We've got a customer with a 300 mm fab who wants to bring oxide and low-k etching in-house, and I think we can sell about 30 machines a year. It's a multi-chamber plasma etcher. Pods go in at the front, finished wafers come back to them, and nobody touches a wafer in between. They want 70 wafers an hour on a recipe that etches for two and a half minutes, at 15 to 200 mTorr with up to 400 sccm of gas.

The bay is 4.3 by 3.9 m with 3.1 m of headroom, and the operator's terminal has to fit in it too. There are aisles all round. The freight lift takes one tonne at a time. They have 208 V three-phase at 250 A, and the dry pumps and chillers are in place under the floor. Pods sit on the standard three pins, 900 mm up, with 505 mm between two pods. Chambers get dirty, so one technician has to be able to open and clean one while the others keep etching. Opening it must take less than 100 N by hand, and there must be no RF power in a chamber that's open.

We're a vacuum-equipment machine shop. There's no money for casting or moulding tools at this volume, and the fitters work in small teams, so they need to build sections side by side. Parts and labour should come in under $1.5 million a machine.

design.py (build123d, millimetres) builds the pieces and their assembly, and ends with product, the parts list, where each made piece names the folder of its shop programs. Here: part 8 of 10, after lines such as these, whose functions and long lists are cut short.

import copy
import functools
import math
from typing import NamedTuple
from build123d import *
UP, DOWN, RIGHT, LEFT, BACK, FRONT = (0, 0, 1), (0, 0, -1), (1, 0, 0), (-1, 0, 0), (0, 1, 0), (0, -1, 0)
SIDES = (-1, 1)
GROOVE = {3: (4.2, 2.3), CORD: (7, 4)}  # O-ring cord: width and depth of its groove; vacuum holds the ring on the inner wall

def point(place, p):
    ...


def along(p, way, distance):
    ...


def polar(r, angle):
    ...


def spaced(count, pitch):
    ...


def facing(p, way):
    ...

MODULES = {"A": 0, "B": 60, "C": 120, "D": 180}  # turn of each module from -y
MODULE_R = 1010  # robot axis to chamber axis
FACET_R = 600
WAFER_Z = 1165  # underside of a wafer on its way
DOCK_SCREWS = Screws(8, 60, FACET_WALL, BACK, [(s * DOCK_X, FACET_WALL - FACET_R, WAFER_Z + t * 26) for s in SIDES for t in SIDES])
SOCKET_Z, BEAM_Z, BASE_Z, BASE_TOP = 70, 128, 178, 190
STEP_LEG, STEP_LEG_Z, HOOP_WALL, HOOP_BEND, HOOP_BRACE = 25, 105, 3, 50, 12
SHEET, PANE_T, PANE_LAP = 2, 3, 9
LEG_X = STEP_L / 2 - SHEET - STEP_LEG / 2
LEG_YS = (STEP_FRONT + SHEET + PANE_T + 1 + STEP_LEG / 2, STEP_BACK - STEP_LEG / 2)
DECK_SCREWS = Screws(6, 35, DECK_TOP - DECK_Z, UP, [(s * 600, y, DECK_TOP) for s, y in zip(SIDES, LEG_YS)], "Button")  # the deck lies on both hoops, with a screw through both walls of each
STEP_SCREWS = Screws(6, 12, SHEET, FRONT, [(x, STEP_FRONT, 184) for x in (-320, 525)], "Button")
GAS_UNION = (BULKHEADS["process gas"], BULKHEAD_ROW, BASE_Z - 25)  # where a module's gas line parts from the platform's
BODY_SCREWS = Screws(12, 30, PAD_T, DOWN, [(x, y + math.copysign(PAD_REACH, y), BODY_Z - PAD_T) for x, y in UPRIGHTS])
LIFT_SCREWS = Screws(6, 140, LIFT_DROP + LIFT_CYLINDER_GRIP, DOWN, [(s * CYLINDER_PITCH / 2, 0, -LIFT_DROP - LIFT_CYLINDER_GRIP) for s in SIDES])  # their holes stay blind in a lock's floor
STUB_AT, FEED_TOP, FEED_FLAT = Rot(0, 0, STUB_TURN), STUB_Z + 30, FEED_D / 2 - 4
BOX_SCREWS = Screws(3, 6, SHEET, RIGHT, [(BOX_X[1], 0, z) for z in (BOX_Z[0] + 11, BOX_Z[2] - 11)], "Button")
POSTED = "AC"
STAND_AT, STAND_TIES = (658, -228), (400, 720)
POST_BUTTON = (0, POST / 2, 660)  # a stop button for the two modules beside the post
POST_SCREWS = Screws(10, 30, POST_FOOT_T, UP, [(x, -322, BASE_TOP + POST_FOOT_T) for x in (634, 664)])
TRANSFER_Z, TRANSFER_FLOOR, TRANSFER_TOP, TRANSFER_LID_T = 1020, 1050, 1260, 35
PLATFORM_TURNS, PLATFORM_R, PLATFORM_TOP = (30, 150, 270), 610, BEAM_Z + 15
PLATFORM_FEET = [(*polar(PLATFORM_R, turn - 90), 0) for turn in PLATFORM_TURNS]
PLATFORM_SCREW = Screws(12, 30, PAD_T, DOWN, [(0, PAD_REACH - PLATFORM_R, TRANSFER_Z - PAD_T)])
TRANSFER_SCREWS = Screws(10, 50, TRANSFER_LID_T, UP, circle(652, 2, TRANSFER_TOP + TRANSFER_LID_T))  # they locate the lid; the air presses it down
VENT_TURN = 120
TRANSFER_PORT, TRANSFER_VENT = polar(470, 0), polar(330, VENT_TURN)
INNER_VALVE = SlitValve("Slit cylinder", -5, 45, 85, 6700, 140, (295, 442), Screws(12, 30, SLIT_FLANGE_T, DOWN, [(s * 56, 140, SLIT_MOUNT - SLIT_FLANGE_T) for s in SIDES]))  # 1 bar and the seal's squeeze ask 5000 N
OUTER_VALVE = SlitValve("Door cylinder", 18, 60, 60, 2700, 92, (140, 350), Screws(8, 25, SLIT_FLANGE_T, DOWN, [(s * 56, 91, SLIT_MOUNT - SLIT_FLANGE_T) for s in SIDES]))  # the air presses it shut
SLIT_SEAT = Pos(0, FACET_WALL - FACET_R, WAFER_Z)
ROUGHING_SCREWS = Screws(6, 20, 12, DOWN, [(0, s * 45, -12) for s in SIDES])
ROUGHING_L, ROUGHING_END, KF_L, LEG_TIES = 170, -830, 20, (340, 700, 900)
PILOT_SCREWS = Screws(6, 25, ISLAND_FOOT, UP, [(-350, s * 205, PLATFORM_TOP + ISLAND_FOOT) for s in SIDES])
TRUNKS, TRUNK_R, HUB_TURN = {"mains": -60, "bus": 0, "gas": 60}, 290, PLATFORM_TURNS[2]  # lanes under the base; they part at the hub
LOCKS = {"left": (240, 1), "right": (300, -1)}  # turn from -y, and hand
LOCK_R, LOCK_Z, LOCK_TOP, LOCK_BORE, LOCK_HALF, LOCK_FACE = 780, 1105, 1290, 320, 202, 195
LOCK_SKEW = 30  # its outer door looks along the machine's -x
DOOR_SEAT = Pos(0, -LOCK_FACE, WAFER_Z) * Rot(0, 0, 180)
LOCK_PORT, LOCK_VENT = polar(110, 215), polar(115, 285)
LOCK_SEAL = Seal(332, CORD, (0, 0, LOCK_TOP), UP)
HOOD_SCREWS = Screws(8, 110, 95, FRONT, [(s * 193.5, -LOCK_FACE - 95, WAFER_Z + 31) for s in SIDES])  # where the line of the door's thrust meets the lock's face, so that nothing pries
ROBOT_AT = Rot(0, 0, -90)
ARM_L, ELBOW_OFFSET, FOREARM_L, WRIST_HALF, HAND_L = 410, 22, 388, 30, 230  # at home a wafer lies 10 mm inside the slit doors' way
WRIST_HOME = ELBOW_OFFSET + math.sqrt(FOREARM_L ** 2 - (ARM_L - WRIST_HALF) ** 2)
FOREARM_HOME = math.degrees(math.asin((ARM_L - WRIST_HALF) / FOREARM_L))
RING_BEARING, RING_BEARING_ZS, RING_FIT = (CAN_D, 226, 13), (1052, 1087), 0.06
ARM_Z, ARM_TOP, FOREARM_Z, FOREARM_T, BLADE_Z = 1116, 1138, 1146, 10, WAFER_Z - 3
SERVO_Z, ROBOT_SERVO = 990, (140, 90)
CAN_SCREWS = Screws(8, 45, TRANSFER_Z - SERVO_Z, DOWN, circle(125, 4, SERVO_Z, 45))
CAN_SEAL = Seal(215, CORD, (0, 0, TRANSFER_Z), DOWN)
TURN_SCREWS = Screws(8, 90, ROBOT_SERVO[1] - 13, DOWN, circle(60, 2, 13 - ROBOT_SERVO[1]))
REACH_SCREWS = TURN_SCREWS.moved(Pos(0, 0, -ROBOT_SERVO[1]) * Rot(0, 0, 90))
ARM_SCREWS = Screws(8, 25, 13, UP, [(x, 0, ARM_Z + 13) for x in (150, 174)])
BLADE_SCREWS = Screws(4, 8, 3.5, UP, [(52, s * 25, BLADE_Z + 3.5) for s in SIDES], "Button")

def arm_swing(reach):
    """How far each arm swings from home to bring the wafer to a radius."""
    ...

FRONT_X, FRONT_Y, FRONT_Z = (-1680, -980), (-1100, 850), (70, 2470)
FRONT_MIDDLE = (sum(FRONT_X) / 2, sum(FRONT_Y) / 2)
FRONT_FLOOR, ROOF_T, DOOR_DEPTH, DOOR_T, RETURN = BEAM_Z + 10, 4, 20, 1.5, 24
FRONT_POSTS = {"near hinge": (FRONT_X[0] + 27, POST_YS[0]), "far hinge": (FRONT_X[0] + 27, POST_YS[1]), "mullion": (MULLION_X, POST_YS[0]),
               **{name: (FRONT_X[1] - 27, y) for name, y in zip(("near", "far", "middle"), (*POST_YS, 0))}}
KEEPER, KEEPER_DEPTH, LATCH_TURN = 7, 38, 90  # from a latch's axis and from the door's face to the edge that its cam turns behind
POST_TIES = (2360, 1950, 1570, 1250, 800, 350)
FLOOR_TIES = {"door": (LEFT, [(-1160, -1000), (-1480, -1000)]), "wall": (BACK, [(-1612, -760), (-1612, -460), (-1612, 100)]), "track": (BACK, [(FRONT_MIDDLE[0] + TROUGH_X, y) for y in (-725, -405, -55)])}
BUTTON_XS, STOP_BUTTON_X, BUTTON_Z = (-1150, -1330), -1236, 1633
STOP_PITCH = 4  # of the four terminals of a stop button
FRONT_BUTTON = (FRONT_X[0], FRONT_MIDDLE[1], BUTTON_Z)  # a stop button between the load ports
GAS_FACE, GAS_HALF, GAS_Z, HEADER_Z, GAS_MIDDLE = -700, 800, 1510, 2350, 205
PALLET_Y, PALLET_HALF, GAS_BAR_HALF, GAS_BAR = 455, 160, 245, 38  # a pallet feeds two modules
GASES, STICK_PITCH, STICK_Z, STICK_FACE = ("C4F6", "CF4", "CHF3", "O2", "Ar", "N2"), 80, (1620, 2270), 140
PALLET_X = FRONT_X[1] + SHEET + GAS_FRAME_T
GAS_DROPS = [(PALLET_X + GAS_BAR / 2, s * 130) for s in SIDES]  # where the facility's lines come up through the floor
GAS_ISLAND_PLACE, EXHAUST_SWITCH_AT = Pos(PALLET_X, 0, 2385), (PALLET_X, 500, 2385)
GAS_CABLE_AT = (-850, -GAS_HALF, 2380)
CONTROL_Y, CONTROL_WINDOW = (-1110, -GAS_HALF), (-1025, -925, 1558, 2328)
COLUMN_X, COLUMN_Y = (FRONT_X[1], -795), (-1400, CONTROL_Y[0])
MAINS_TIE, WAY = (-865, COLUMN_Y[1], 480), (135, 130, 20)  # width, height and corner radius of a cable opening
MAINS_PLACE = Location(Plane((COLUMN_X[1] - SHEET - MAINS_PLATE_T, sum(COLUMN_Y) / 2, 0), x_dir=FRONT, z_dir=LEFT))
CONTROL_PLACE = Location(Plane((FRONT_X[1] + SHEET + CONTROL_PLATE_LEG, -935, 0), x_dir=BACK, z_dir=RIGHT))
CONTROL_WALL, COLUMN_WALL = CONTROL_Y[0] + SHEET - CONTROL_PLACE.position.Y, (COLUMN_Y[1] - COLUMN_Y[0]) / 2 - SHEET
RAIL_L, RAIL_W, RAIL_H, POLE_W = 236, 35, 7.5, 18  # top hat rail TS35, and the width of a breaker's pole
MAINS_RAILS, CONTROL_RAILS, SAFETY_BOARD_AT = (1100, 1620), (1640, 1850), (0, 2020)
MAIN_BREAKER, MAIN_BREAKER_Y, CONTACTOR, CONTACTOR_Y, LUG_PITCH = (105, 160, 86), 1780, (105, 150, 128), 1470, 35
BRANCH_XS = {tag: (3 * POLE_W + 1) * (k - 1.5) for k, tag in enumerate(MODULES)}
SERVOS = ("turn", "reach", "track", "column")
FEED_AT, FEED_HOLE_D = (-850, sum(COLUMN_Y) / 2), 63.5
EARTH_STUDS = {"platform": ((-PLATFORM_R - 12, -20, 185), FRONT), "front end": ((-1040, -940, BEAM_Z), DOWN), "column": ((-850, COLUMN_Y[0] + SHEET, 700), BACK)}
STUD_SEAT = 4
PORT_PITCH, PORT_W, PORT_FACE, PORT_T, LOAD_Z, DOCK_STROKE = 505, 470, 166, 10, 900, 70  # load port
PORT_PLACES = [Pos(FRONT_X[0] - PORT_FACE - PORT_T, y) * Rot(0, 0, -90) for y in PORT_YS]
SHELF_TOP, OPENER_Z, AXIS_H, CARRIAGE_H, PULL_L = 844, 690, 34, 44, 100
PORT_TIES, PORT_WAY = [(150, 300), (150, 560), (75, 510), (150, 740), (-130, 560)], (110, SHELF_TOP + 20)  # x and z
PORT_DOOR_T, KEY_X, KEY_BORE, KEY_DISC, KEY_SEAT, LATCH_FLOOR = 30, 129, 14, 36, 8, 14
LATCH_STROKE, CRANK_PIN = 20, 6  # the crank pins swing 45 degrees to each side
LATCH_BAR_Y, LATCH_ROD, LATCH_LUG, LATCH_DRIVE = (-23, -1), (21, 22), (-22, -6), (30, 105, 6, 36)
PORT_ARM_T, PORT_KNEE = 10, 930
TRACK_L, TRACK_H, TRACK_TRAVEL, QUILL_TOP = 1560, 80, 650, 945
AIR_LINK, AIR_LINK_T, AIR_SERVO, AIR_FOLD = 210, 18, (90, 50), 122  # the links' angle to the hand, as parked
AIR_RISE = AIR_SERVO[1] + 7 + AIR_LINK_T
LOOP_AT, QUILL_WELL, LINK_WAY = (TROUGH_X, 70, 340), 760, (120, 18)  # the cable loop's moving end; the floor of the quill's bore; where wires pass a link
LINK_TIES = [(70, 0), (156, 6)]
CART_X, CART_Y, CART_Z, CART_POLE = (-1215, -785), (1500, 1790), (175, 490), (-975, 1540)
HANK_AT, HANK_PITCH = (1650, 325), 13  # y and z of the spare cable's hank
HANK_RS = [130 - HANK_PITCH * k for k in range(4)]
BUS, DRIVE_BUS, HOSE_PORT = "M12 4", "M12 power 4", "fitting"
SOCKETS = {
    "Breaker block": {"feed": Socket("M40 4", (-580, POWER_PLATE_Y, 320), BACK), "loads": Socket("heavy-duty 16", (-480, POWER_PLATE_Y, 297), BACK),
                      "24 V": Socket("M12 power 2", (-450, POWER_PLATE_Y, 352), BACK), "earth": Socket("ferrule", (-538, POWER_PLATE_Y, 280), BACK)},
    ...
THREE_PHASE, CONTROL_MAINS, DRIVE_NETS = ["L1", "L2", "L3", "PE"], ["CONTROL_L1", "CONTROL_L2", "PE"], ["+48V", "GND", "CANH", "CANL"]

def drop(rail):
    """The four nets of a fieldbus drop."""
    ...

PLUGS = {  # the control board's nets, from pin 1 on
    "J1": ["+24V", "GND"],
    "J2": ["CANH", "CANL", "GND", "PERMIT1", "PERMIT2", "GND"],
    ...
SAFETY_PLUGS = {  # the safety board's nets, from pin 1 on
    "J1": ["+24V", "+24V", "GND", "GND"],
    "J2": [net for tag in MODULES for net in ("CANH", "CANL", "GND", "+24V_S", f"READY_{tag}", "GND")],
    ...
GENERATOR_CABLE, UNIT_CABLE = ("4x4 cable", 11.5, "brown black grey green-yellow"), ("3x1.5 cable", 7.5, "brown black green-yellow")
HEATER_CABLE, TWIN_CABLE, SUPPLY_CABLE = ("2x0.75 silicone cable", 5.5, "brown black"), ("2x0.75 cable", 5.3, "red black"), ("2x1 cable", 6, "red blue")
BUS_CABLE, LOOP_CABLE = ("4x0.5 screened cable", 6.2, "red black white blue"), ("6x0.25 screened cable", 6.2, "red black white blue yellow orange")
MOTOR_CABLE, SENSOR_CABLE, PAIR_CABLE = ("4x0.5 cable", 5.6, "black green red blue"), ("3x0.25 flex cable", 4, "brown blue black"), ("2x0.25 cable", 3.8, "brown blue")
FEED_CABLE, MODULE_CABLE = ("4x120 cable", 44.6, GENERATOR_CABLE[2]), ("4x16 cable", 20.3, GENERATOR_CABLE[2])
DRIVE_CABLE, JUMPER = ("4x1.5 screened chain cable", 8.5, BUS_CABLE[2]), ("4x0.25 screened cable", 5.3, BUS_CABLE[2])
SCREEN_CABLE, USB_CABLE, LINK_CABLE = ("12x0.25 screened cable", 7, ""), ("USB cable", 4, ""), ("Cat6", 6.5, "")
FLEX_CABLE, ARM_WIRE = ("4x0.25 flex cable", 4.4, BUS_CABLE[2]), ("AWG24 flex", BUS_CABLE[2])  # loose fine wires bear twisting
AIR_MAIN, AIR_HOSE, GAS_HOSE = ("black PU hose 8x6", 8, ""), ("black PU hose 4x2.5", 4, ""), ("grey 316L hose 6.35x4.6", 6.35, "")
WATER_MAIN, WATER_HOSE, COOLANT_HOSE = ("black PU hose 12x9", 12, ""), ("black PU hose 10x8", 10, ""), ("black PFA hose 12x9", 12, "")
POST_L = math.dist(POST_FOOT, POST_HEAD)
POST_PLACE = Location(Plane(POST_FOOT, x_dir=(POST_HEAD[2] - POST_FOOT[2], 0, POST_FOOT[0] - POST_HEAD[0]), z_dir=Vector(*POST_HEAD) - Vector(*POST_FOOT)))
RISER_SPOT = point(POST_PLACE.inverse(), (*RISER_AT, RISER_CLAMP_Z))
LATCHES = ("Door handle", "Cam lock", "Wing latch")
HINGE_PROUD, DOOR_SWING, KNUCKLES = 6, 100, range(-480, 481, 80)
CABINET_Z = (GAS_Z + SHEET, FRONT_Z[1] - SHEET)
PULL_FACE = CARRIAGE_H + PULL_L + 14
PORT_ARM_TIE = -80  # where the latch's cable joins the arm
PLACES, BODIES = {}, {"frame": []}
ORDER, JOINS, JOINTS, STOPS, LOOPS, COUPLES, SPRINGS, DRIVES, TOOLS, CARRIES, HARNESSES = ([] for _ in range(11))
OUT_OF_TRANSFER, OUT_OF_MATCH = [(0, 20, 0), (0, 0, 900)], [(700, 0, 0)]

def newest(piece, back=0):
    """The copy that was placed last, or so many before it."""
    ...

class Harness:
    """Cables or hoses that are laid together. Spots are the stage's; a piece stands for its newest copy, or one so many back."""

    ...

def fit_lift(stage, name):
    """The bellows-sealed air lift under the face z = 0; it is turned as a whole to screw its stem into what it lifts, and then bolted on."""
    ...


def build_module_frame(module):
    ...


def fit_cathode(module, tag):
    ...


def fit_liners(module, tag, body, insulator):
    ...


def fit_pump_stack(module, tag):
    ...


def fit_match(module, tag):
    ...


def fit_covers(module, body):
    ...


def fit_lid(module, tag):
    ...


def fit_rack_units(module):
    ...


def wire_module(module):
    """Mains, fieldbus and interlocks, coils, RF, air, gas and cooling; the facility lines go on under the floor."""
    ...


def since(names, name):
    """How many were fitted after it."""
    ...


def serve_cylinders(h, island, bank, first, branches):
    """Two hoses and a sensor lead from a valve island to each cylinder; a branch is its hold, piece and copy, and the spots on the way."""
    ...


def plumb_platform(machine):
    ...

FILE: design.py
def wire_air_robot(front):
    h = Harness(front, "robot arm", "Air hand")
    quill, shoulder = h.plug("Robot quill", "arm"), h.plug("Robot quill", "shoulder")
    h.strands(*ARM_WIRE, shoulder, h.run(shoulder, h.plug("Arm servo", "base", 2)), DRIVE_NETS, 1)
    upper, fore = [h.seen_from(place) for place in PLACES["Air link"]]
    top = 7 + AIR_LINK_T

    def through_joint(link, start, back, *below):
        return link.run(start, *below, (0, 0, -20), (0, 0, top), (22, 0, top + 18), link.tie("Air link", (*LINK_TIES[0], top + 3), RIGHT, back))

    fork = through_joint(upper, quill, 1)
    h.strands(*ARM_WIRE, quill, h.run(fork, h.plug("Arm servo", "side", 1)), DRIVE_NETS, 1)
    under = upper.run(fork, (103, 12, top + 12), (*LINK_WAY, top - 4), (130, 14, 7), upper.tie("Air link", (*LINK_TIES[1], 5), RIGHT, 1))
    h.strands(*ARM_WIRE, quill, h.run(through_joint(fore, under, 0, *[point(Rot(0, 0, 2 * AIR_FOLD), (x, 0, z - AIR_RISE)) for x, z in ((-16, -6), (0, 14))]), h.plug("Arm servo", "side")), DRIVE_NETS, 1)


def plumb_load_ports(front):
    h = Harness(front, "load ports", "Push button")
    first = h.hold((FRONT_X[0] + 44, FRONT_MIDDLE[1], 330), UP)
    branches = []
    for back, place in enumerate(PORT_PLACES[::-1]):
        port, y = h.seen_from(place), PORT_FACE + PORT_T + 6
        low, middle, loop, high = [port.tie("Port plate", (x, y, z), way, back) for (x, z), way in zip(PORT_TIES, (UP, UP, DOWN, UP))]
        under_the_opener = [(-215, y + 40, 370), (-160, y + 20, 200), (-40, y + 15, 150), (110, y + 15, 175)] if back else [(225, y + 35, 365), (200, y + 25, 260), (172, y + 12, 238)]
        port.trunk(first, *under_the_opener, low, middle)
        port.run(middle, (110, y + 5, 610), loop)
        shelf = port.run(middle, high, (120, y + 30, 825), (PORT_WAY[0], PORT_FACE, PORT_WAY[1]), port.pad("Port shelf", (PORT_WAY[0], 90, SHELF_TOP + 5), FRONT, back, after=newest("Dock slide", back)))
        hanging = [(68, y + 12, 420), (42, y + 58, 372), (18, y + 100, 430)]
        branches += [(loop, "Pull cylinder", back, *[point(place, p) for p in hanging]), (shelf, "Dock slide", back)]
    serve_cylinders(h, "Valve island", "", first, branches)
    h.line(AIR_MAIN, h.end("air supply", "open", (-1560, -205, 20), UP), (-1565, -205, 230), (-1610, -205, 275), h.plug("Valve island", "air"))


def wire_port_latches(front):
    (x, z), y, r = PORT_TIES[-1], PORT_FACE + PORT_T, FLEX_CABLE[1] / 2
    for back, place in enumerate(PORT_PLACES[::-1]):
        h = Harness(front, f"port {len(PORT_PLACES) - back} latch", "Push button")
        port, source = h.seen_from(place), h.plug("Opener axis", "latch", back)
        hanging = port.tie("Port plate", (x, y + r, z), DOWN, back), (x + 4, y + 12, 455), (x + 25, y + 87, 392), (x + 46, y + 165, 470)
        up_the_arm = port.tie("Port arm", (PORT_ARM_TIE, y + PULL_FACE + PORT_ARM_T + r, OPENER_Z), UP, back), (-72, y + 176, 900), (-55, y + 155, 950), port.pad("Port arm", (10, y + 90, PORT_KNEE + PORT_ARM_T + r), RIGHT, back)
        drive = port.run(source, *hanging, *up_the_arm, (64, y + 78, 1000), h.plug("Latch drive", "motor", back))
        h.cable(FLEX_CABLE, source, drive, [f"LATCH_{net}" for net in ("M1", "M2", "OPEN", "SHUT")], 0.2)


def down_post(h, name, offset, heights):
    """Ties on a post of the front end, at an offset from its middle."""
    return [h.tie("Front post", (*along(FRONT_POSTS[name], offset, 1), z), DOWN, since(FRONT_POSTS, name)) for z in heights]


def servo_feed(box, servo, fork, *spots):
    """Its terminals in the control cabinet, led from there to a breakout."""
    source = box.terminals("Drive terminals", servo, 6)
    box.run(source, *spots, fork)
    return source


def wire_front_drives(front):
    h = Harness(front, "drives", "Push button")
    box, board = h.seen_from(CONTROL_PLACE), h.safety("J4")
    fork = box.trunk(board, (8, 2128, 95), box.hold((0, 2195, 20), DOWN))
    post = down_post(h, "near", (-12, 36), POST_TIES[1:])
    aligner = h.trunk(fork, (-1005, -945, 2185), (-1045, -990, 2100), *post[:3])
    floor = h.trunk(aligner, *post[3:])
    ties = {row: [h.tie("Front floor", (*p, FRONT_FLOOR + r), way) for p in spots] for r, (row, (way, spots)) in zip((8, 7, 6), FLOOR_TIES.items())}
    along_the_door = h.trunk(floor, *ties["door"])
    along_the_wall = h.run(along_the_door, *ties["wall"][:2])
    robot = h.seen_from(Pos(*FRONT_MIDDLE))
    x, y, z = LOOP_AT
    anchor = robot.run(floor, (260, -830, 165), *ties["track"])
    bend, radius = y + TRACK_TRAVEL / 2 + 30, (z - FRONT_FLOOR - SHEET - 6) / 2
    carriage = robot.run(anchor, (x, bend, z - 2 * radius), (x, bend + radius, z - radius), (x, bend, z), robot.tie("Robot column", LOOP_AT, BACK).backward(), cover="sleeve")
    h.cable(DRIVE_CABLE, servo_feed(box, "column", fork, (42, 1915, 185), (25, 2130, 175)), h.run(carriage, h.plug("Robot column", "bus")), DRIVE_NETS, 7.3)
    h.cable(DRIVE_CABLE, servo_feed(box, "track", fork, (12, 1915, 185), (10, 2130, 175)), h.run(along_the_door, (-1560, -1005, 156), (-1575, -905, 172), h.plug("Robot track", "bus")), DRIVE_NETS, 8.3)
    drops = [(BUS_CABLE, h.run(along_the_wall, (-1600, -250, 190), (-1625, -215, 285), h.plug("Opener axis", "bus", 1)), 2.5),
             (BUS_CABLE, h.run(along_the_wall, (-1590, -250, 150), (-1590, 0, 146), ties["wall"][2], (-1605, 290, 200), (-1630, 290, 285), h.plug("Opener axis", "bus")), 2.5),
             (BUS_CABLE, h.run(along_the_wall, (-1590, -320, 220), (-1600, -260, 310), h.plug("Valve island", "bus")), 0.4),
             (MOTOR_CABLE, h.run(aligner, (-1100, -1010, 1070), h.plug("Stepper", "windings")), 2), (SENSOR_CABLE, h.run(aligner, h.plug("Edge sensor", "signal")), 0.05),
             (BUS_CABLE, h.run(aligner, (-1095, -1015, 1055), h.plug("Stepper", "encoder")), 0.05)]
    h.fan_out(board, SAFETY_PLUGS["J4"], drops)


def wire_doors(front):
    h = Harness(front, "stop and door switches", "Push button")
    box, buttons, switches = h.seen_from(CONTROL_PLACE), h.safety("J5"), h.safety("J9")
    fork = box.run(buttons, (84, 2030, 115), (72, 2170, 105), box.hold((56, 2215, 20), DOWN))
    box.run(switches, (38, 2030, 110), (48, 2170, 100), fork)
    ceiling = FRONT_Z[1] - ROOF_T - 7
    over_the_filter = [h.pad("Front roof", (-1050, y, ceiling), BACK) for y in (-600, -200, 200, 550)]
    inside = h.trunk(fork, h.hold((-1045, -870, 2300), UP))
    far = h.trunk(inside, *over_the_filter)
    leaf = h.run(far, h.pad("Front roof", (-1350, 740, ceiling), LEFT), *down_post(h, "far hinge", (31, 10), POST_TIES[:1]), (-1545, 770, 2060),
                 h.pad("Far door", (-1575, FRONT_Y[1] - 7, 1760), DOWN), h.pad("Far door", (-1460, FRONT_Y[1] - 7, BUTTON_Z + 40), RIGHT))
    contacts = [h.terminals("Stop button", "contacts", STOP_PITCH), *[h.plug("Push button", "contacts", back) for back in (0, 1)]]
    h.fan_out(buttons, SAFETY_PLUGS["J5"], [(JUMPER, h.run(leaf, along(button.at, (-50, -42, 14), 1), button), 0.1) for button in contacts])
    over_the_door = h.run(inside, h.pad("Front roof", (-1220, -975, ceiling + 2.5), LEFT))
    near = h.run(over_the_door, *down_post(h, "mullion", (14, 29), POST_TIES[:3]))
    x, y, z = along(FRONT_BUTTON, RIGHT, SHEET + JUMPER[1] / 2)
    wall = [h.pad("Front wall", (x, *spot), way) for spot, way in (((-920, 2300), DOWN), ((-920, 1900), DOWN), ((-700, z), BACK), ((y - 200, z), BACK))]
    between_the_ports = h.run(over_the_door, h.pad("Front roof", (-1540, -975, ceiling + 4), LEFT), *wall, (x + 60, y - 50, z), h.terminals("Stop button", "contacts", STOP_PITCH, 1))
    holds = near, h.run(near, *down_post(h, "mullion", (14, 27), POST_TIES[3:4])), h.run(far, *down_post(h, "far", (-14, -27), POST_TIES[:3]))
    doors = [(SENSOR_CABLE, h.run(hold, along(along(switch.at, switch.leaves, 22), UP, 28), switch), 0.1) for hold, switch in zip(holds, [h.plug("Door switch", "contact", back) for back in (2, 1, 0)])]
    h.fan_out(switches, SAFETY_PLUGS["J9"], [*doors, (JUMPER, between_the_ports, 0.1)])
    h = Harness(front, "fan", "Push button")
    box, source = h.seen_from(CONTROL_PLACE), h.terminals("Mains terminals", "fan", 8)
    wall = box.run(source, (-125, 1668, 135), *[box.pad("Control cabinet", (CONTROL_WALL + 4, y, 150), BACK) for y in (1800, 2020)])
    h.cable(UNIT_CABLE, source, h.run(wall, (-860, -1020, 2130), (-980, -978, 2150), (-1110, -880, 2230), h.plug("Fan filter", "mains")), CONTROL_MAINS, 1)

    h, (x, y) = Harness(front, "strap earth", "Push button"), FRONT_POSTS["far hinge"]
    jack, post = h.plug("Strap jack", "earth"), h.end("post", "weld", (x + 25, y, POST_TIES[-1] - 60), RIGHT, on=newest("Front post", since(FRONT_POSTS, "far hinge")))
    h.earth("1.5 mm2 flex", jack, h.run(jack, (x + 80, y - 15, 530), *down_post(h, "far hinge", (27, 12), POST_TIES[-1:]), (x + 50, y + 5, POST_TIES[-1] - 45), post))
    h, y = Harness(front, "control door earth", "Push button"), CONTROL_Y[1]  # both straps end in lugs on weld studs
    skin, wall = h.end("door", "weld", (GAS_FACE - DOOR_T, y - 50, 1720), LEFT, on=newest("Control door")), h.end("wall", "weld", (GAS_FACE - 55, y, 1570), FRONT, on=newest("Gas cabinet"))
    h.earth("4 mm2 flex", skin, h.run(skin, (GAS_FACE - 70, y - 70, 1645), wall))


def legs_outward(side):
    """The flow legs of a pallet from the cabinet's middle outward: how many sticks came after theirs, and their number on it."""
    count = len(GASES)
    return [(count * (1 + (side < 0)) - 1 - k, leg) for k in range(count) for leg in (0, 1)][::side]


def wire_gas_cabinet(front):
    """Each pallet's flow controllers hang on one chain; the door switches and the exhaust switch close a loop that holds the gas valves."""
    h = Harness(front, "gas cabinet", "Push button")
    source = h.safety("J6")
    near, left, right, far = [h.pad("Cabinet roof", (-790, y, CABINET_Z[1] - r), BACK) for y, r in ((-620, 8), (-330, 7), (120, 5), (380, 4))]
    h.trunk(source, (-860, -850, 2100), (-850, -875, 2290), GAS_CABLE_AT, near, left, right, far)
    pallets, switches = [], []
    for side, rail, hold, end in zip(SIDES, ("AB", "CD"), (left, right), (near, far)):
        legs = legs_outward(side)
        inlets = [h.plug("Gas stick", f"in {leg}", back) for back, leg in legs]
        pallets.append((JUMPER, h.run(hold, (-765, side * 228, 2330), (-748, side * 232, 2140), inlets[0]), 2))
        for (back, leg), further in zip(legs, inlets[1:]):
            out = h.plug("Gas stick", f"out {leg}", back)
            h.cable(JUMPER, out, h.run(out, along(out.at, (42, side * STICK_PITCH / 4, 35), 1), further), drop(rail), 2)
        wall = h.pad("Gas cabinet", (-790, side * (GAS_HALF - 2 * SHEET), 2290), DOWN)
        switches.append((SENSOR_CABLE, h.run(end, (-755, side * 590, 2425), wall, h.plug("Gas door switch", "contacts", side < 0)), 0.05))
    island = h.run(left, (-790, -120, 2440), (-815, -40, 2398), h.plug("Gas island", "bus"))
    exhaust = h.run(far, (-815, 480, 2410), h.plug("Exhaust switch", "contact"))
    h.fan_out(source, SAFETY_PLUGS["J6"], [*pallets, (JUMPER, island, 1), *switches, (PAIR_CABLE, exhaust, 0.05)])


def pilot_gas_sticks(front):
    for bank, side in zip(("AB", "CD"), SIDES):
        h = Harness(front, f"gas pilots {bank}", "Push button")
        fork = h.hold((PALLET_X + 125, side * 205, GAS_ISLAND_PLACE.position.Z), (0, side, 0))
        holds = [fork, *[h.pad("Gas mixing bar", (PALLET_X + GAS_BAR - 10, side * (PALLET_Y + y), STICK_Z[1] + 27), (0, side, 0), side < 0) for y in (-110, 50)]]
        h.trunk(*holds)
        for k, (back, leg) in enumerate(legs_outward(side)):
            valve = h.plug("Gas island", f"{bank} {k}")
            h.run(valve, fork)
            h.cable(AIR_HOSE, valve, h.run(holds[k // 4], h.plug("Gas stick", f"pilot {leg}", back)))


def wire_switchgear(front):
    """The feed, from the roof through the main breaker and the contactor to the branch breakers."""
    h = Harness(front, "feed", "Push button").seen_from(MAINS_PLACE)
    u, top, depth = point(MAINS_PLACE.inverse(), (*FEED_AT, FRONT_Z[1]))
    supply, jacket = h.end("supply", "open", (u, top + 100, depth), FRONT), h.strip("jacket", (u, top - 250, depth), FRONT)
    feed = [f"FEED_{net}" for net in THREE_PHASE[:3]]
    h.cable(FEED_CABLE, supply, h.run(supply, h.hold((u, top + 15, depth), FRONT, by=newest("Feed gland")), jacket), [*feed, "PE"], 167)
    h.strands("120 mm2", FEED_CABLE[2], jacket, h.run(jacket, h.terminals("Main breaker", "in", LUG_PITCH)), feed, 167)
    h.earth("120 mm2", jacket, h.run(jacket, (88, 1900, 40), h.plug("Earth block", "feed")), 4)
    breaker = h.terminals("Main breaker", "out", LUG_PITCH)
    h.strands("95 mm2 flex", FEED_CABLE[2], breaker, h.run(breaker, h.terminals("Main contactor", "in", LUG_PITCH)), [f"MAIN_{net}" for net in THREE_PHASE[:3]], 152)
    for tag in MODULES:
        lugs = h.terminals("Main contactor", tag, LUG_PITCH)
        h.strands("16 mm2", FEED_CABLE[2], lugs, h.run(lugs, h.terminals("Branch breakers", f"in {tag}", POLE_W)), THREE_PHASE[:3], 38)
    tap = h.terminals("Main breaker", "tap", LUG_PITCH)
    h.strands("4 mm2", FEED_CABLE[2], tap, h.run(tap, (-40, 1640, 66), (-66, 1690, 52), (-84, 1728, 36), h.terminals("Control breaker", "in", POLE_W)), ["MAIN_L1", "MAIN_L2"], 10)


def wire_controls(front):
    """Inside the control cabinet: mains to both supplies, 24 V and 48 V from them, and the computer's fieldbus."""
    h = Harness(front, "controls", "Push button").seen_from(CONTROL_PLACE)
    links = [("1.5 mm2", UNIT_CABLE[2], ("Mains terminals", "logic", 8), [(-98, 1615, 150), (-72, 1600, 190)], ("Logic supply", "in", 8), CONTROL_MAINS, 3),
             ("1.5 mm2", UNIT_CABLE[2], ("Mains terminals", "drives", 8), [(-96, 1570, 140), (-30, 1560, 200)], ("Drive supply", "in", 8), CONTROL_MAINS, 6),
             ("6 mm2", SUPPLY_CABLE[2], ("Drive supply", "out", 12), [], ("Drive contactor", "in", 12), ["+48V_IN", "GND"], 20),
             ("6 mm2", SUPPLY_CABLE[2], ("Drive contactor", "out", 12), [(72, 1845, 135)], ("Drive terminals", "feed", 12), DRIVE_NETS[:2], 20)]
    for size, colours, first, spots, second, nets, amps in links:
        source = h.terminals(*first)
        h.strands(size, colours, source, h.run(source, *spots, h.terminals(*second)), nets, amps)
    supply = h.terminals("Logic supply", "board", 8)
    h.strands("AWG16", "red red blue blue", supply, h.trunk(supply, (-62, 1890, 120), h.safety("J1")), SAFETY_PLUGS["J1"], 8.9)
    fused = h.safety("J12")
    h.strands("AWG18", SUPPLY_CABLE[2], fused, h.run(fused, (-105, 2000, 85), (-128, 1900, 80), (-120, 1790, 80), (-85, 1765, 80), h.terminals("Computer", "supply", 8), cover="twisted"), SAFETY_PLUGS["J12"], 1.7)
    board = h.safety("J10")
    for pin, spots, piece, socket, colours in ((1, [(-20, 1935, 135)], "Computer", "bus", "white blue"), (3, [(-8, 1940, 85), (-10, 1850, 105)], "Drive terminals", "bus", "white blue"), (5, [(45, 1955, 70)], "Drive contactor", "coil", "red black")):
        h.strands("0.5 mm2", colours, board, h.run(board, *spots, h.terminals(piece, socket, 6), cover="twisted"), SAFETY_PLUGS["J10"][pin - 1:], 0.3, pin)


def wire_column(front):
    h = Harness(front, "control mains", "Push button")
    column, box = h.seen_from(MAINS_PLACE), h.seen_from(CONTROL_PLACE)
    breaker, earth = h.terminals("Control breaker", "out", POLE_W), h.plug("Earth block", "control")
    fork = column.run(breaker, (-118, 1515, 42), column.pad("Power column", (4 - COLUMN_WALL, 1700, 60), BACK))
    column.run(earth, (84, 1530, 95), (0, 1565, 135), (-120, 1585, 105), fork)
    high = column.run(fork, column.pad("Power column", (4 - COLUMN_WALL, 2020, 60), BACK), cover="sleeve")
    terminals = box.run(high, (-212, 2125, 96), (-175, 2160, 98), (-148, 2115, 100), *[box.pad("Control cabinet", (CONTROL_WALL + 4, y, 100), FRONT) for y in (2020, 1800)], cover="sleeve")
    terminals = box.run(terminals, (-125, 1705, 112), h.terminals("Mains terminals", "in", 8))
    h.strands("2.5 mm2", UNIT_CABLE[2], breaker, terminals, CONTROL_MAINS[:2], 10)
    h.earth("2.5 mm2", earth, terminals, far_pin=3)
    h = Harness(front, "contactor and pendant", "Push button")
    column, box, coil, pendant = h.seen_from(MAINS_PLACE), h.seen_from(CONTROL_PLACE), h.safety("J7"), h.safety("J8")
    way = box.run(coil, (-16, 2030, 125), (-70, 2200, 135), box.hold((-140, 2240, 112), LEFT))
    box.run(pendant, (-36, 2030, 125), (-78, 2195, 128), way)
    fork = column.run(way, (-100, 2215, 60), (-95, 2120, 85), column.pad("Power column", (5 - COLUMN_WALL, 1980, 92), FRONT))
    h.fan_out(coil, SAFETY_PLUGS["J7"], [(JUMPER, column.run(fork, column.pad("Power column", (3 - COLUMN_WALL, 1780, 100), FRONT), h.terminals("Main contactor", "coil", 6)), 0.5)])
    wall = [column.pad("Power column", (COLUMN_WALL - 3, y, 140), FRONT) for y in (1800, 1500, 1200)]
    h.fan_out(pendant, SAFETY_PLUGS["J8"], [(JUMPER, column.run(fork, (-60, 1915, 110), (80, 1900, 130), *wall, (100, 1085, 128), h.plug("Teach pendant", "bus")), 0.2)])


def wire_front_end(front):
    for lay in (wire_air_robot, plumb_load_ports, wire_port_latches, wire_front_drives, wire_doors, wire_gas_cabinet, pilot_gas_sticks, wire_switchgear, wire_controls, wire_column):
        lay(front)


def under_platform(h, lane, d, turn, way=FRONT):
    return h.seen_from(Rot(0, 0, turn)).tie("Platform base", (TRUNKS[lane] * -way[1], -TRUNK_R, BEAM_Z - d / 2), way)


def bays(harness):
    """For each module: its tag, its turn, how many modules came after it, and the harness as seen from it."""
    return [(tag, turn, since(MODULES, tag), harness.seen_from(Rot(0, 0, turn) * Pos(0, -MODULE_R))) for tag, turn in MODULES.items()]


def feed_mains(machine):
    h = Harness(machine, "module mains", "@front end")
    column, gather = h.seen_from(MAINS_PLACE), h.tie("Power column", along(MAINS_TIE, FRONT, 28), DOWN)
    hub = h.trunk(gather, (-862, -1215, 200), (-865, COLUMN_Y[1], 80), (-800, -800, 30), (-560, -200, 45), under_platform(h, "mains", 50, HUB_TURN, BACK))
    for tag, turn, back, bay in bays(h):
        outlet, earth, jacket = h.terminals("Branch breakers", f"out {tag}", POLE_W), h.plug("Earth block", tag), column.strip(f"jacket {tag}", (BRANCH_XS[tag], 850, 35), FRONT)
        nets = [f"{net}_{tag}" for net in THREE_PHASE[:3]]
        h.strands("16 mm2", MODULE_CABLE[2], outlet, h.run(outlet, jacket), nets, 38)
        plate = column.pad("Mains plate", (115 - 10 * back, 1290, 4), FRONT)
        h.earth("16 mm2", earth, column.run(earth, plate, (COLUMN_WALL - 10, MAINS_RAILS[0], 40 + 10 * back), (BRANCH_XS[tag] + 30, 950, 72), jacket), far_pin=4)
        h.run(jacket, gather)
        inlet = bay.run(hub, under_platform(h, "mains", 21, turn), bay.tie("Module base", (-250, 172, BASE_Z - 11), FRONT, back), (-400, 20, 120), (-560, -60, 120), (-580, -185, 225), h.plug("Breaker block", "feed", back))
        h.cable(MODULE_CABLE, jacket, inlet, [*nets, "PE"], 38)


def bond_frames(machine):
    """The column, the front end and the platform each have an earth stud; a module's stud is earthed through its feed."""
    h = Harness(machine, "earth bonds", "@front end")
    column, block = h.seen_from(MAINS_PLACE), h.plug("Earth block", "frames")
    first, *others = [h.end(name, "ring M6", along(at, out, STUD_SEAT), way, on=newest("Earth stud", since(EARTH_STUDS, name)), row=out)
                      for (name, (at, out)), way in zip(reversed(EARTH_STUDS.items()), (UP, RIGHT, LEFT))]
    h.earth("16 mm2", block, column.run(block, *[column.pad("Power column", (COLUMN_WALL - 4, y, 25), FRONT) for y in (1380, 950)], first))
    fork = h.run(first, (-885, -1385, 790), h.pad("Power column", (-925, COLUMN_Y[0] + SHEET + 6, 400), DOWN), (-925, -1290, 90), (-912, COLUMN_Y[1], 40), h.hold((-905, -1030, 20), BACK))
    for before, stud, spots in zip((first, *others), others, ([(-925, -955, 80)], [(-890, -800, 5), (-810, -400, 30), (-725, -90, 165)])):
        h.earth("16 mm2", before, h.run(fork, *spots, stud))


def up_post(bay, start, module, post):
    """Under a module's base, up the stand and inside the post to its stop button."""
    r, (x, y) = FLEX_CABLE[1] / 2, along(STAND_AT, RIGHT, 25)
    base = [bay.pad("Module base", (*spot, BASE_Z - r), (*polar(1, -50), 0), module) for spot in ((300, 220), (455, -15))]
    stand = [bay.tie("Post stand", (x + r, y + 12, z), UP, post) for z in STAND_TIES]
    inside = [point(POST_PLACE, (0, v, z)) for v, z in ((0, -10), (-4, 200), (-14, POST_BUTTON[2] - 200), (-16, POST_BUTTON[2] - 25))]
    return bay.run(start, (150, 430, 140), *base, (610, -110, 155), (x + 8, y + 48, 172), (x + 18, y + 14, 240), *stand, *inside, bay.terminals("Stop button", "contacts", STOP_PITCH, post))


def feed_bus(machine):
    h = Harness(machine, "system bus", "@front end")
    for tag, *_, bay in bays(h):
        if tag in POSTED:  # a post is closed, so its stop button is wired before it is snapped in
            bay.stage.shifted(POST_PLACE).put("Stop button", facing(POST_BUTTON, BACK), BACK, 60, snap=newest("Post", since(POSTED, tag)))
    box, modules, platform = h.seen_from(CONTROL_PLACE), h.safety("J2"), h.safety("J3")
    way = box.trunk(modules, (-42, 2110, 88), box.hold((-125, 2200, 50), LEFT))
    box.run(platform, (-66, 2030, 100), (-70, 2150, 85), way)
    riser = [h.pad("Power column", (x, COLUMN_Y[1] - SHEET - 12, z), DOWN) for x, z in ((-940, 1900), (-880, 1400), (-940, 950), (-940, 480))]
    fork = h.trunk(way, (-915, -1130, 2198), (-935, -1190, 2120), *riser, (-942, -1200, 170), (-935, COLUMN_Y[1], 75), (-860, -800, 16), h.hold((-730, -400, 30), (*polar(1, 68), 0)))
    hub = h.trunk(fork, (-520, -90, 50), under_platform(h, "bus", 17, HUB_TURN, BACK))
    leg = h.run(fork, (-640, -150, 110), *[h.tie("Platform leg", (12 - PLATFORM_R, -29, z), UP) for z in LEG_TIES[:2]])
    for servo, u in zip(SERVOS, (-6, 24)):
        h.cable(DRIVE_CABLE, servo_feed(box, servo, way, (u, 1935, 152), (u - 45, 2110, 150)), h.run(leg, h.plug(f"{servo.capitalize()} servo", "bus")), DRIVE_NETS, 4.2)
    drops = [(BUS_CABLE, h.run(leg, (-490, 30, 790), (-320, 190, 770), h.plug("Vent valve", "bus", len(LOCKS))), 0.4), (BUS_CABLE, h.run(fork, (-610, -160, 130), h.plug("Platform island", "bus")), 1.5)]
    for k, (tag, turn, back, bay) in enumerate(bays(h)):
        spoke = h.run(hub, under_platform(h, "bus", 9 if tag in POSTED else 6, turn))
        if tag in POSTED:
            drops.append((FLEX_CABLE, up_post(bay, spoke, back, since(POSTED, tag)), 0.1))
        board = bay.run(spoke, bay.tie("Module base", (-285, 172, BASE_Z - 3), FRONT, back), (-520, -40, 150), (-540, -200, 260), (-560, -270, 400), h.board("J2", back))
        nets = [here if here == there else f"{here}>{there}" for here, there in zip(SAFETY_PLUGS["J2"][6 * k:], PLUGS["J2"])]
        h.cable(LOOP_CABLE, modules, board, nets, 0.1, range(6 * k + 1, 6 * k + 7))
    h.fan_out(platform, SAFETY_PLUGS["J3"], drops)


def supply_gas(machine):
    """Six facility lines rise behind the locks to each pallet, and with those on the right the pilots' air."""
    for side, (x, y) in zip(SIDES, GAS_DROPS):
        h = Harness(machine, f"facility gas {'left' if side < 0 else 'right'}", "@front end")
        foot, *wall = [h.pad("Back wall", (FRONT_X[1] + 10, y, z), UP) for z in (300, 850, 1380)]
        hole = h.trunk(foot, *wall, h.hold((x, y, GAS_Z + 10), UP))
        near, far = [(x + 20, side * (PALLET_Y + v), CABINET_Z[0] + 8) for v in (-125, 35)]
        holds = [hole, h.pad("Cabinet floor", near, (0, side, 0)), h.hold(far, (0, side, 0))]
        h.trunk(hole, (x + 15, y + side * 60, GAS_Z + 55), *holds[1:])
        for k, (gas, v) in enumerate(zip(GASES[::side], spaced(len(GASES), 20))):
            floor, inlet = h.end(gas, "open", (x, y + v, 20), UP), h.plug("Gas inlet bar", gas, side < 0)
            h.run(floor, foot)
            dip = [(x - 4, y + side * 35, GAS_Z + 52), along(inlet.at, (-4, -side * 38, -52), 1)] * (k < 2)
            h.cable(GAS_HOSE, floor, h.run(holds[k // 2], *dip, inlet))
    floor = h.end("air", "open", (x + 30, y, 20), UP)
    h.run(floor, foot)
    h.cable(AIR_MAIN, floor, h.run(hole, *[h.pad("Gas cabinet", (FRONT_X[1] + SHEET + 4, y - 20, z), UP) for z in (1750, 2080)], (-860, 50, 2310), h.plug("Gas island", "air")))


def feed_gas(machine):
    h = Harness(machine, "process gas", "@front end")
    middle, lower = [h.pad("Gas cabinet", (FRONT_X[1] + 10, 40, z), DOWN) for z in (2120, 1750)]
    hub = h.trunk(middle, lower, (-880, 20, GAS_Z), *[h.tie("Platform leg", (-38 - PLATFORM_R, 10, z), DOWN) for z in LEG_TIES[::-1]], (-680, 90, 170), (-560, 130, 70), under_platform(h, "gas", 15, HUB_TURN, BACK))
    for k, (tag, turn, _, bay) in enumerate(bays(h)):
        outlet = h.plug("Gas mixing bar", f"out {k % 2}", k < 2)
        h.run(outlet, middle)
        union = bay.end(f"module {tag}", HOSE_PORT, GAS_UNION, DOWN, mates=f"module {tag} gas.union")
        h.cable(GAS_HOSE, outlet, bay.run(hub, under_platform(h, "gas", 6, turn), (170, 340, 75), union))


def feed_cluster(machine):
    """Mains, the system bus and the process gases run under the platform to a hub, and from there out to each module."""
    for lay in (feed_mains, bond_frames, feed_bus, supply_gas, feed_gas):
        lay(machine)

def wire_cart(machine):
    h = Harness(machine, "terminal", "@cart")
    box, supply, link = h.seen_from(CONTROL_PLACE), h.safety("J11"), h.plug("Computer", "terminal")
    fork = box.run(supply, (-72, 2066, 140), box.hold((-50, 2130, 200), BACK))
    box.run(link, fork)
    wall = [h.pad("Back wall", (FRONT_X[1] - SHEET - 6, y, 2000), BACK) for y in (-600, -250)]
    foot = h.run(fork, (-800, -965, 2205), (-880, -920, 2238), (-985, -908, 2235), (-1050, -850, 2140), *wall, *down_post(h, "middle", (-12, -31), POST_TIES[2:]))
    x, (y, z), hank = CART_X[1] + HANK_PITCH / 2, HANK_AT, []
    for r in HANK_RS:  # the spare length hangs on the cart's end
        hank += [(x, *along(HANK_AT, polar(1, 90 + turn), r + HANK_PITCH * (1 - turn / 360))) for turn in range(45, 360, 45)] + [h.tie("Cart wall", (x, y, z + r), FRONT)]
    end = h.run(foot, (-1110, -40, 160), (-1175, 150, 12), (-1175, 900, 7), (-800, 1200, 7), (-740, 1400, 40), (x + 5, y - 110, 135), *hank[3:], (x + 17, y - 75, z + r + 8), (-780, 1490, 490), h.hold((-920, 1385, 620), LEFT), cover="braid")
    h.cable(TWIN_CABLE, supply, h.run(end, (-1040, 1390, 675), h.plug("Terminal supply", "supply")), SAFETY_PLUGS["J11"], 2.7)
    h.cable(LINK_CABLE, link, h.run(end, h.plug("Terminal supply", "link")))
    pole = h.seen_from(Pos(*CART_POLE))
    pole.line(SCREEN_CABLE, h.plug("Terminal supply", "screen"), (-100, 35, 1010), (-95, 35, 1090), h.plug("Monitor", "lead"))
    pole.line(USB_CABLE, h.plug("Terminal supply", "keys"), h.plug("Keyboard", "lead"))


def dock_module(machine, tag):
    """Builds one etch module aside and bolts it to its facet."""
    facet = machine.shifted(Rot(0, 0, MODULES[tag]))
    module = facet.aside(f"module {tag}", Pos(0, -MODULE_R))
    build_module_frame(module)
    body = module.put("Chamber body")
    module.screw(BODY_SCREWS)
    fit_liners(module, tag, body, fit_cathode(module, tag))
    fit_pump_stack(module, tag)
    fit_match(module, tag)
    fit_covers(module, body)
    fit_lid(module, tag)
    fit_rack_units(module)
    wire_module(module)
    stub = module.shifted(STUB_AT, f"lid {tag}")
    stub.put("Source box cover", way=RIGHT)
    stub.screw(BOX_SCREWS)
    module.put("Dock seal", Pos(0, MODULE_R - FACET_R - 2, WAFER_Z) * Rot(90, 0, 0), BACK)
    facet.fit(module, FRONT, 1200)
    facet.screw(DOCK_SCREWS, then=OUT_OF_TRANSFER)


def roll_in_step(machine, tag):
    bay = machine.shifted(Rot(0, 0, MODULES[tag]) * Pos(0, -MODULE_R))
    step = bay.aside(f"step {tag}")
    skin = step.put("Step skin")
    step.put("Front hoop", travel=600, weld=skin)
    step.put("Hoop brace", travel=600, weld=step.put("Rear hoop", travel=600, weld=skin))
    step.put("Wide pane", path=[(0, 0.8, 0), (0, 0, -600)], glue=skin)
    step.put("Narrow pane", path=[(0, 0.8, 0), (0, 0, -600)], glue=skin)
    deck = step.put("Step deck")
    step.screw(DECK_SCREWS)
    for piece, y in zip(("Front hoop", "Rear hoop"), LEG_YS):
        step.put("Step castor", [Pos(s * LEG_X, y, STEP_LEG_Z) for s in SIDES], DOWN, press=newest(piece))
    bay.fit(step, FRONT, 600)
    bay.screw(STEP_SCREWS)
    CARRIES.append({"on": [deck], "newtons": 1200})


def raise_post(machine, tag):
    bay = machine.shifted(Rot(0, 0, MODULES[tag]) * Pos(0, -MODULE_R))
    group = bay.aside(f"post {tag}")
    stand = group.put("Post stand", Pos(*STAND_AT), weld=group.put("Post foot"))
    upper = group.shifted(POST_PLACE)
    post = upper.put("Post", weld=group.put("Post shoe", weld=stand))
    clamp = upper.put("Riser clamp", Pos(0, 0, RISER_SPOT[2]), weld=post)
    upper.put("Post arm", Pos(0, 0, POST_L), weld=post)
    upper.put("Coolant riser", Pos(*RISER_SPOT), DOWN, press=clamp)
    over_the_rack = [(0, 0, 420), (*polar(1500, -60), 0)]
    bay.fit(group, path=over_the_rack)
    bay.screw(POST_SCREWS, then=over_the_rack)
    h = Harness(bay, f"riser {tag}", f"@post {tag}")  # the high point at which the coolant of two modules is vented
    for port, s in zip(("in", "out"), SIDES):
        x, y = along(STAND_AT, (-31, s * 12), 1)
        under = point(POST_PLACE * Pos(*RISER_SPOT), along(SOCKETS["Coolant riser"][port].at, DOWN, 130))
        h.line(COOLANT_HOSE, h.end(port, "open", (x - 30, y, 20), UP), (x - 25, y, BASE_TOP), *[h.tie("Post stand", (x, y, z), UP) for z in STAND_TIES], under, h.plug("Coolant riser", port))


def fit_slit_valve(wall, valve, name, path, way_out=()):
    door = wall.aside(name, valve.seat, name)
    door.put("Slit seal", Pos(0, 0, GROOVE[3][1] / 2), DOWN, glue=door.put("Slit door"))
    wall.fit(door, path=path)
    cylinder = wall.unit(valve.cylinder, f"{valve.cylinder} rod", body=name, path=[along((0, 0, 0), valve.way, 210), *way_out], output_place=valve.seat)
    wall.screw(valve.screws, then=way_out)
    wall.drive(name, "slide", point(valve.seat, (0, 0, valve.case[0])), valve.way, [0, valve.stroke], cylinder, valve.thrust, 50)


def fit_roughing_line(port, path=None):
    line = port.aside("roughing line")
    line.put("Roughing pipe", way=DOWN, weld=line.put("Roughing valve"))
    port.fit(line, DOWN, path=path)
    port.screw(ROUGHING_SCREWS)


def fit_bearing(stage, kind, place, inner_body, shaft, outer_body, housing, way=UP, seat="press"):
    """Both rings go in together; each is joined to the copy named for it, if that is there already."""
    rings = [stage.copy(f"{kind} bearing inner", place, inner_body, press=shaft), stage.copy(f"{kind} bearing outer", place, outer_body, **{seat: housing})]
    stage.step(rings, way)
    return rings


def fit_frog_leg(robot, tag, turn, arms):
    """One blade with its wrist and two forearms; arms are the bodies and copies of the arms on its left and right."""
    leg = robot.aside(f"{tag} leg", Rot(0, 0, turn), f"{tag} wrist")
    hand = leg.shifted(Pos(WRIST_HOME, 0))
    plate = hand.put("Wrist plate")
    blade = hand.put("Blade")
    hand.screw(BLADE_SCREWS)
    links = []
    for side, piece, (body, arm) in zip((1, -1), ("Left forearm", "Right forearm"), arms):
        name = f"{tag} {piece.lower()}"
        link = leg.aside(piece.lower(), Pos(ELBOW_OFFSET, side * ARM_L, FOREARM_Z) * Rot(0, 0, -side * FOREARM_HOME), name)
        links.append(link.put(piece))
        fit_bearing(link, "Pivot", Pos(0, 0, 1), body, arm, name, links[-1], seat="glue")
        fit_bearing(link, "Pivot", Pos(FOREARM_L, 0, FOREARM_T - 1) * Rot(180, 0, 0), leg.body, plate, name, links[-1], seat="glue")
        leg.fit(link, DOWN)
    robot.fit(leg)
    left, right = f"{tag} left forearm", f"{tag} right forearm"
    leg.joint(left, "hinge", (ELBOW_OFFSET, ARM_L, FOREARM_Z + 5), UP, on=arms[0][0])
    leg.joint(leg.body, "hinge", (WRIST_HOME, WRIST_HALF, FOREARM_Z + 5), UP, on=left)
    leg.joint(right, "hinge", (WRIST_HOME, -WRIST_HALF, FOREARM_Z + 5), UP)
    COUPLES.append({"follows": right, "drive": leg.body, "ratio": 1, "between": links[::-1]})
    LOOPS.append({"between": [right, arms[1][0]], "at": leg.point((ELBOW_OFFSET, -ARM_L, FOREARM_Z + 5)), "axis": UP})
    TOOLS.append({"on": blade, "at": hand.point((HAND_L, 0, WAFER_Z)), "payload_kg": 0.13})
    return blade


def fit_vacuum_robot(machine):
    robot = machine.shifted(ROBOT_AT)
    turn, reach = "robot turn", "robot reach"
    drive = robot.aside("robot drive")
    drive.put("Servo plate")
    servos = drive.shifted(Pos(0, 0, SERVO_Z))
    turn_servo = servos.unit("Turn servo", "Turn servo output", way=DOWN, body=turn)
    servos.screw(TURN_SCREWS)
    reach_servo = servos.unit("Reach servo", "Reach servo output", Pos(0, 0, -ROBOT_SERVO[1]) * Rot(0, 0, 90), DOWN, reach, output_place=Rot(0, 0, -90))
    servos.screw(REACH_SCREWS)
    lower, upper = drive.shifted(body=turn), drive.shifted(body=reach)
    lower_magnets = lower.put("Lower drive magnets", glue=lower.put("Lower rotor", glue=turn_servo[1]))
    upper_magnets = upper.put("Upper drive magnets", glue=upper.put("Upper rotor", press=upper.put("Reach shaft", glue=reach_servo[1])))
    can = drive.put("Robot can")
    drive.seal(CAN_SEAL)
    robot.fit(drive, DOWN, 200)
    robot.screw(CAN_SCREWS)
    arms, inner = {}, []
    for body, level, angle, magnets in ((turn, "Lower", 90, lower_magnets), (reach, "Upper", -90, upper_magnets)):
        ring = robot.aside(f"{level.lower()} ring", Rot(0, 0, angle), body)
        hub = ring.put(f"{level} ring", press=inner)
        ring.put(f"{level} ring magnets", glue=hub, magnet=magnets)  # coupled through the can's wall, without touching
        if body == turn:
            fit_bearing(ring, "Ring", Pos(0, 0, RING_BEARING_ZS[0]), "frame", can, turn, hub, DOWN)
            inner, _ = fit_bearing(ring, "Ring", Pos(0, 0, RING_BEARING_ZS[1]), reach, [], turn, hub)
        arms[level] = body, ring.put("Robot arm")
        ring.screw(ARM_SCREWS)
        robot.fit(ring)
    span = 2 * arm_swing(MODULE_R)
    robot.drive(turn, "hinge", (0, 0, RING_BEARING_ZS[0]), UP, [-260, 260], turn_servo, 24, 120, 45)  # the magnets slip above the peak
    robot.drive(reach, "hinge", (0, 0, RING_BEARING_ZS[1]), UP, [-span, span], reach_servo, 24, 240, 45, on=turn, **{"with": turn})
    return arms["Lower"], arms["Upper"]


def dock_lock(machine, tag):
    turn, hand = LOCKS[tag]
    facet = machine.shifted(Rot(0, 0, turn))
    lock = facet.aside(f"{tag} lock", Pos(0, -LOCK_R))
    body = lock.put(f"{tag.capitalize()} lock")
    under = lock.shifted(Pos(0, 0, LOCK_Z))
    fit_lift(under, f"{tag} lock lift")
    under.shifted(body=f"{tag} lock lift").put("Lock lifter", Rot(0, 0, hand * LOCK_SKEW / 2))
    under.screw(LIFT_SCREWS)
    fit_roughing_line(under.shifted(Pos(hand * LOCK_PORT[0], LOCK_PORT[1])))
    under.put("Vent valve", Pos(hand * LOCK_VENT[0], LOCK_VENT[1]), DOWN)
    outer = lock.shifted(Rot(0, 0, hand * LOCK_SKEW))
    outer.put("Lock pane", Pos(hand * (4 - LOCK_HALF), 0), (-hand, 0, 0), glue=body)
    outer.put("Door hood", way=FRONT)
    outer.screw(HOOD_SCREWS)
    fit_slit_valve(outer.shifted(DOOR_SEAT), OUTER_VALVE, f"{tag} lock door", [(0, 300, 0)])
    lock.seal(LOCK_SEAL)
    lock.put("Lock lid", rests=body)
    lock.put("Dock seal", Pos(0, LOCK_R - FACET_R - 2, WAFER_Z) * Rot(90, 0, 0), BACK)
    facet.fit(lock, FRONT)
    facet.screw(DOCK_SCREWS, then=OUT_OF_TRANSFER)


def weld_earth_stud(stage, name, frame):
    at, out = EARTH_STUDS[name]
    stage.put("Earth stud", facing(at, out), out, 40, weld=frame)


def build_platform(machine):
    base = machine.put("Platform base")
    corners = [machine.shifted(Rot(0, 0, turn)) for turn in PLATFORM_TURNS]
    machine.put("Platform top", weld=[corner.put("Platform leg", Pos(0, -PLATFORM_R), weld=base) for corner in corners])
    weld_earth_stud(machine, "platform", newest("Platform leg"))
    machine.put("Tall foot", [Pos(*p) for p in PLATFORM_FEET], DOWN)
    machine.put("Platform island")
    machine.screw(PILOT_SCREWS)
    machine.put("Transfer body")
    for corner in corners:
        corner.screw(PLATFORM_SCREW)
    fit_roughing_line(machine.shifted(Pos(*TRANSFER_PORT, TRANSFER_Z)), [(0, 0, -3), (600, 0, 0)])
    machine.put("Vent valve", Pos(*TRANSFER_VENT, TRANSFER_Z) * Rot(0, 0, VENT_TURN), DOWN)
    return fit_vacuum_robot(machine)


def close_platform(machine, arms):
    for tag, turn in {**MODULES, **{tag: turn for tag, (turn, _) in LOCKS.items()}}.items():
        under_the_locks = [(0, 0, -260), (0, 235, 0), *[point(Rot(0, 0, -turn), move) for move in ((-250, -250, 0), (-2000, 0, 0))]]
        fit_slit_valve(machine.shifted(Rot(0, 0, turn) * SLIT_SEAT), INNER_VALVE, f"slit {tag}", [(0, 80, 0), (0, 0, 900)], under_the_locks)
    robot = machine.shifted(ROBOT_AT)
    fit_frog_leg(robot, "first", 0, arms)
    blade = fit_frog_leg(robot, "second", 180, arms[::-1])
    robot.shifted(body="second wrist").put("Wafer", Pos(-WRIST_HOME - HAND_L, 0, WAFER_Z), rests=blade)
    machine.put("Transfer seal", Pos(0, 0, TRANSFER_TOP - 2), travel=800)
    machine.put("Transfer lid", travel=800)
    machine.screw(TRANSFER_SCREWS)
    plumb_platform(machine)


def hang_door(face, name, frame, edge, hand, heights, panes, fittings, keeper):
    """A door on a face that looks along -y. Its hinged edge lies at u = edge, and it reaches from there toward hand; its cams point toward keeper. One height means a continuous hinge."""
    leaf = face.aside(name, body=name)
    sheet = leaf.put(name.capitalize())
    pin, hinge, freed = edge - hand * 1.5, ("Frame leaf", "Door leaf") if len(heights) > 1 else ("Long frame leaf", "Long door leaf"), {}
    for z in heights:
        leaves = leaf.shifted(body=face.body).unit(*hinge, Pos(pin, -HINGE_PROUD, z) * Rot(0, 90 - 90 * hand, 0), FRONT, name)
        JOINS.extend([[frame, leaves[0], "weld"], [leaves[1], sheet, "weld"]])
    for window in panes:
        leaf.put(window, way=BACK, glue=sheet)
    face.fit(leaf, path=[(0, -80, 0), (-40 * hand, -60, 0), (0, -260, 0)])
    for fitting, u, z in fittings:
        seat = face.shifted(Pos(u, 0, z) * Rot(90, 0, 0) * Rot(0, 0, 90 - 90 * keeper), name)
        if fitting in LATCHES:
            joint = f"{name} latch {len(freed) + 1}"
            latch, freed[joint] = seat.copy(fitting, body=joint, snap=sheet), LATCH_TURN
            seat.step([latch], UP, 60, turn={"at": seat.point((0, 0, 0)), "axis": seat.way(UP), "angle": LATCH_TURN})
            seat.joint(joint, "hinge", (0, 0, -DOOR_T / 2), UP, holds_by=[latch, sheet])
        else:
            seat.put(fitting, travel=60, snap=sheet)
    face.joint(name, "hinge", (pin, -HINGE_PROUD, heights[0]), (0, 0, -hand), [0, DOOR_SWING], holds_by=leaves, after=freed)
    STOPS.append({"joint": name, "at": DOOR_SWING, "between": leaves[::-1]})


def fit_port_latch(door, name):
    """One actuator slides a bar, whose slots turn both keys by a quarter."""
    for hand, x in zip(("left", "right"), (-KEY_X, KEY_X)):
        key = f"{name} {hand} key"
        door.shifted(body=key).put("Latch key", Pos(x, 0))
        door.joint(key, "hinge", (x, 0, KEY_SEAT / 2), UP)
        LOOPS.append({"between": [name, key], "type": "slot", "at": door.point((x - LATCH_STROKE / 2, -LATCH_STROKE / 2, LATCH_FLOOR + 4)), "axis": door.way(UP), "along": door.way(BACK)})
    yoke = door.aside("yoke")
    actuator = yoke.unit("Latch drive", "Latch rod", body=name)
    yoke.shifted(body=name).put("Latch bar", way=LEFT)
    door.fit(yoke)
    door.drive(name, "slide", (LATCH_DRIVE[0], *LATCH_ROD), RIGHT, [0, LATCH_STROKE], actuator, 200, 8)  # 1 N m on each key
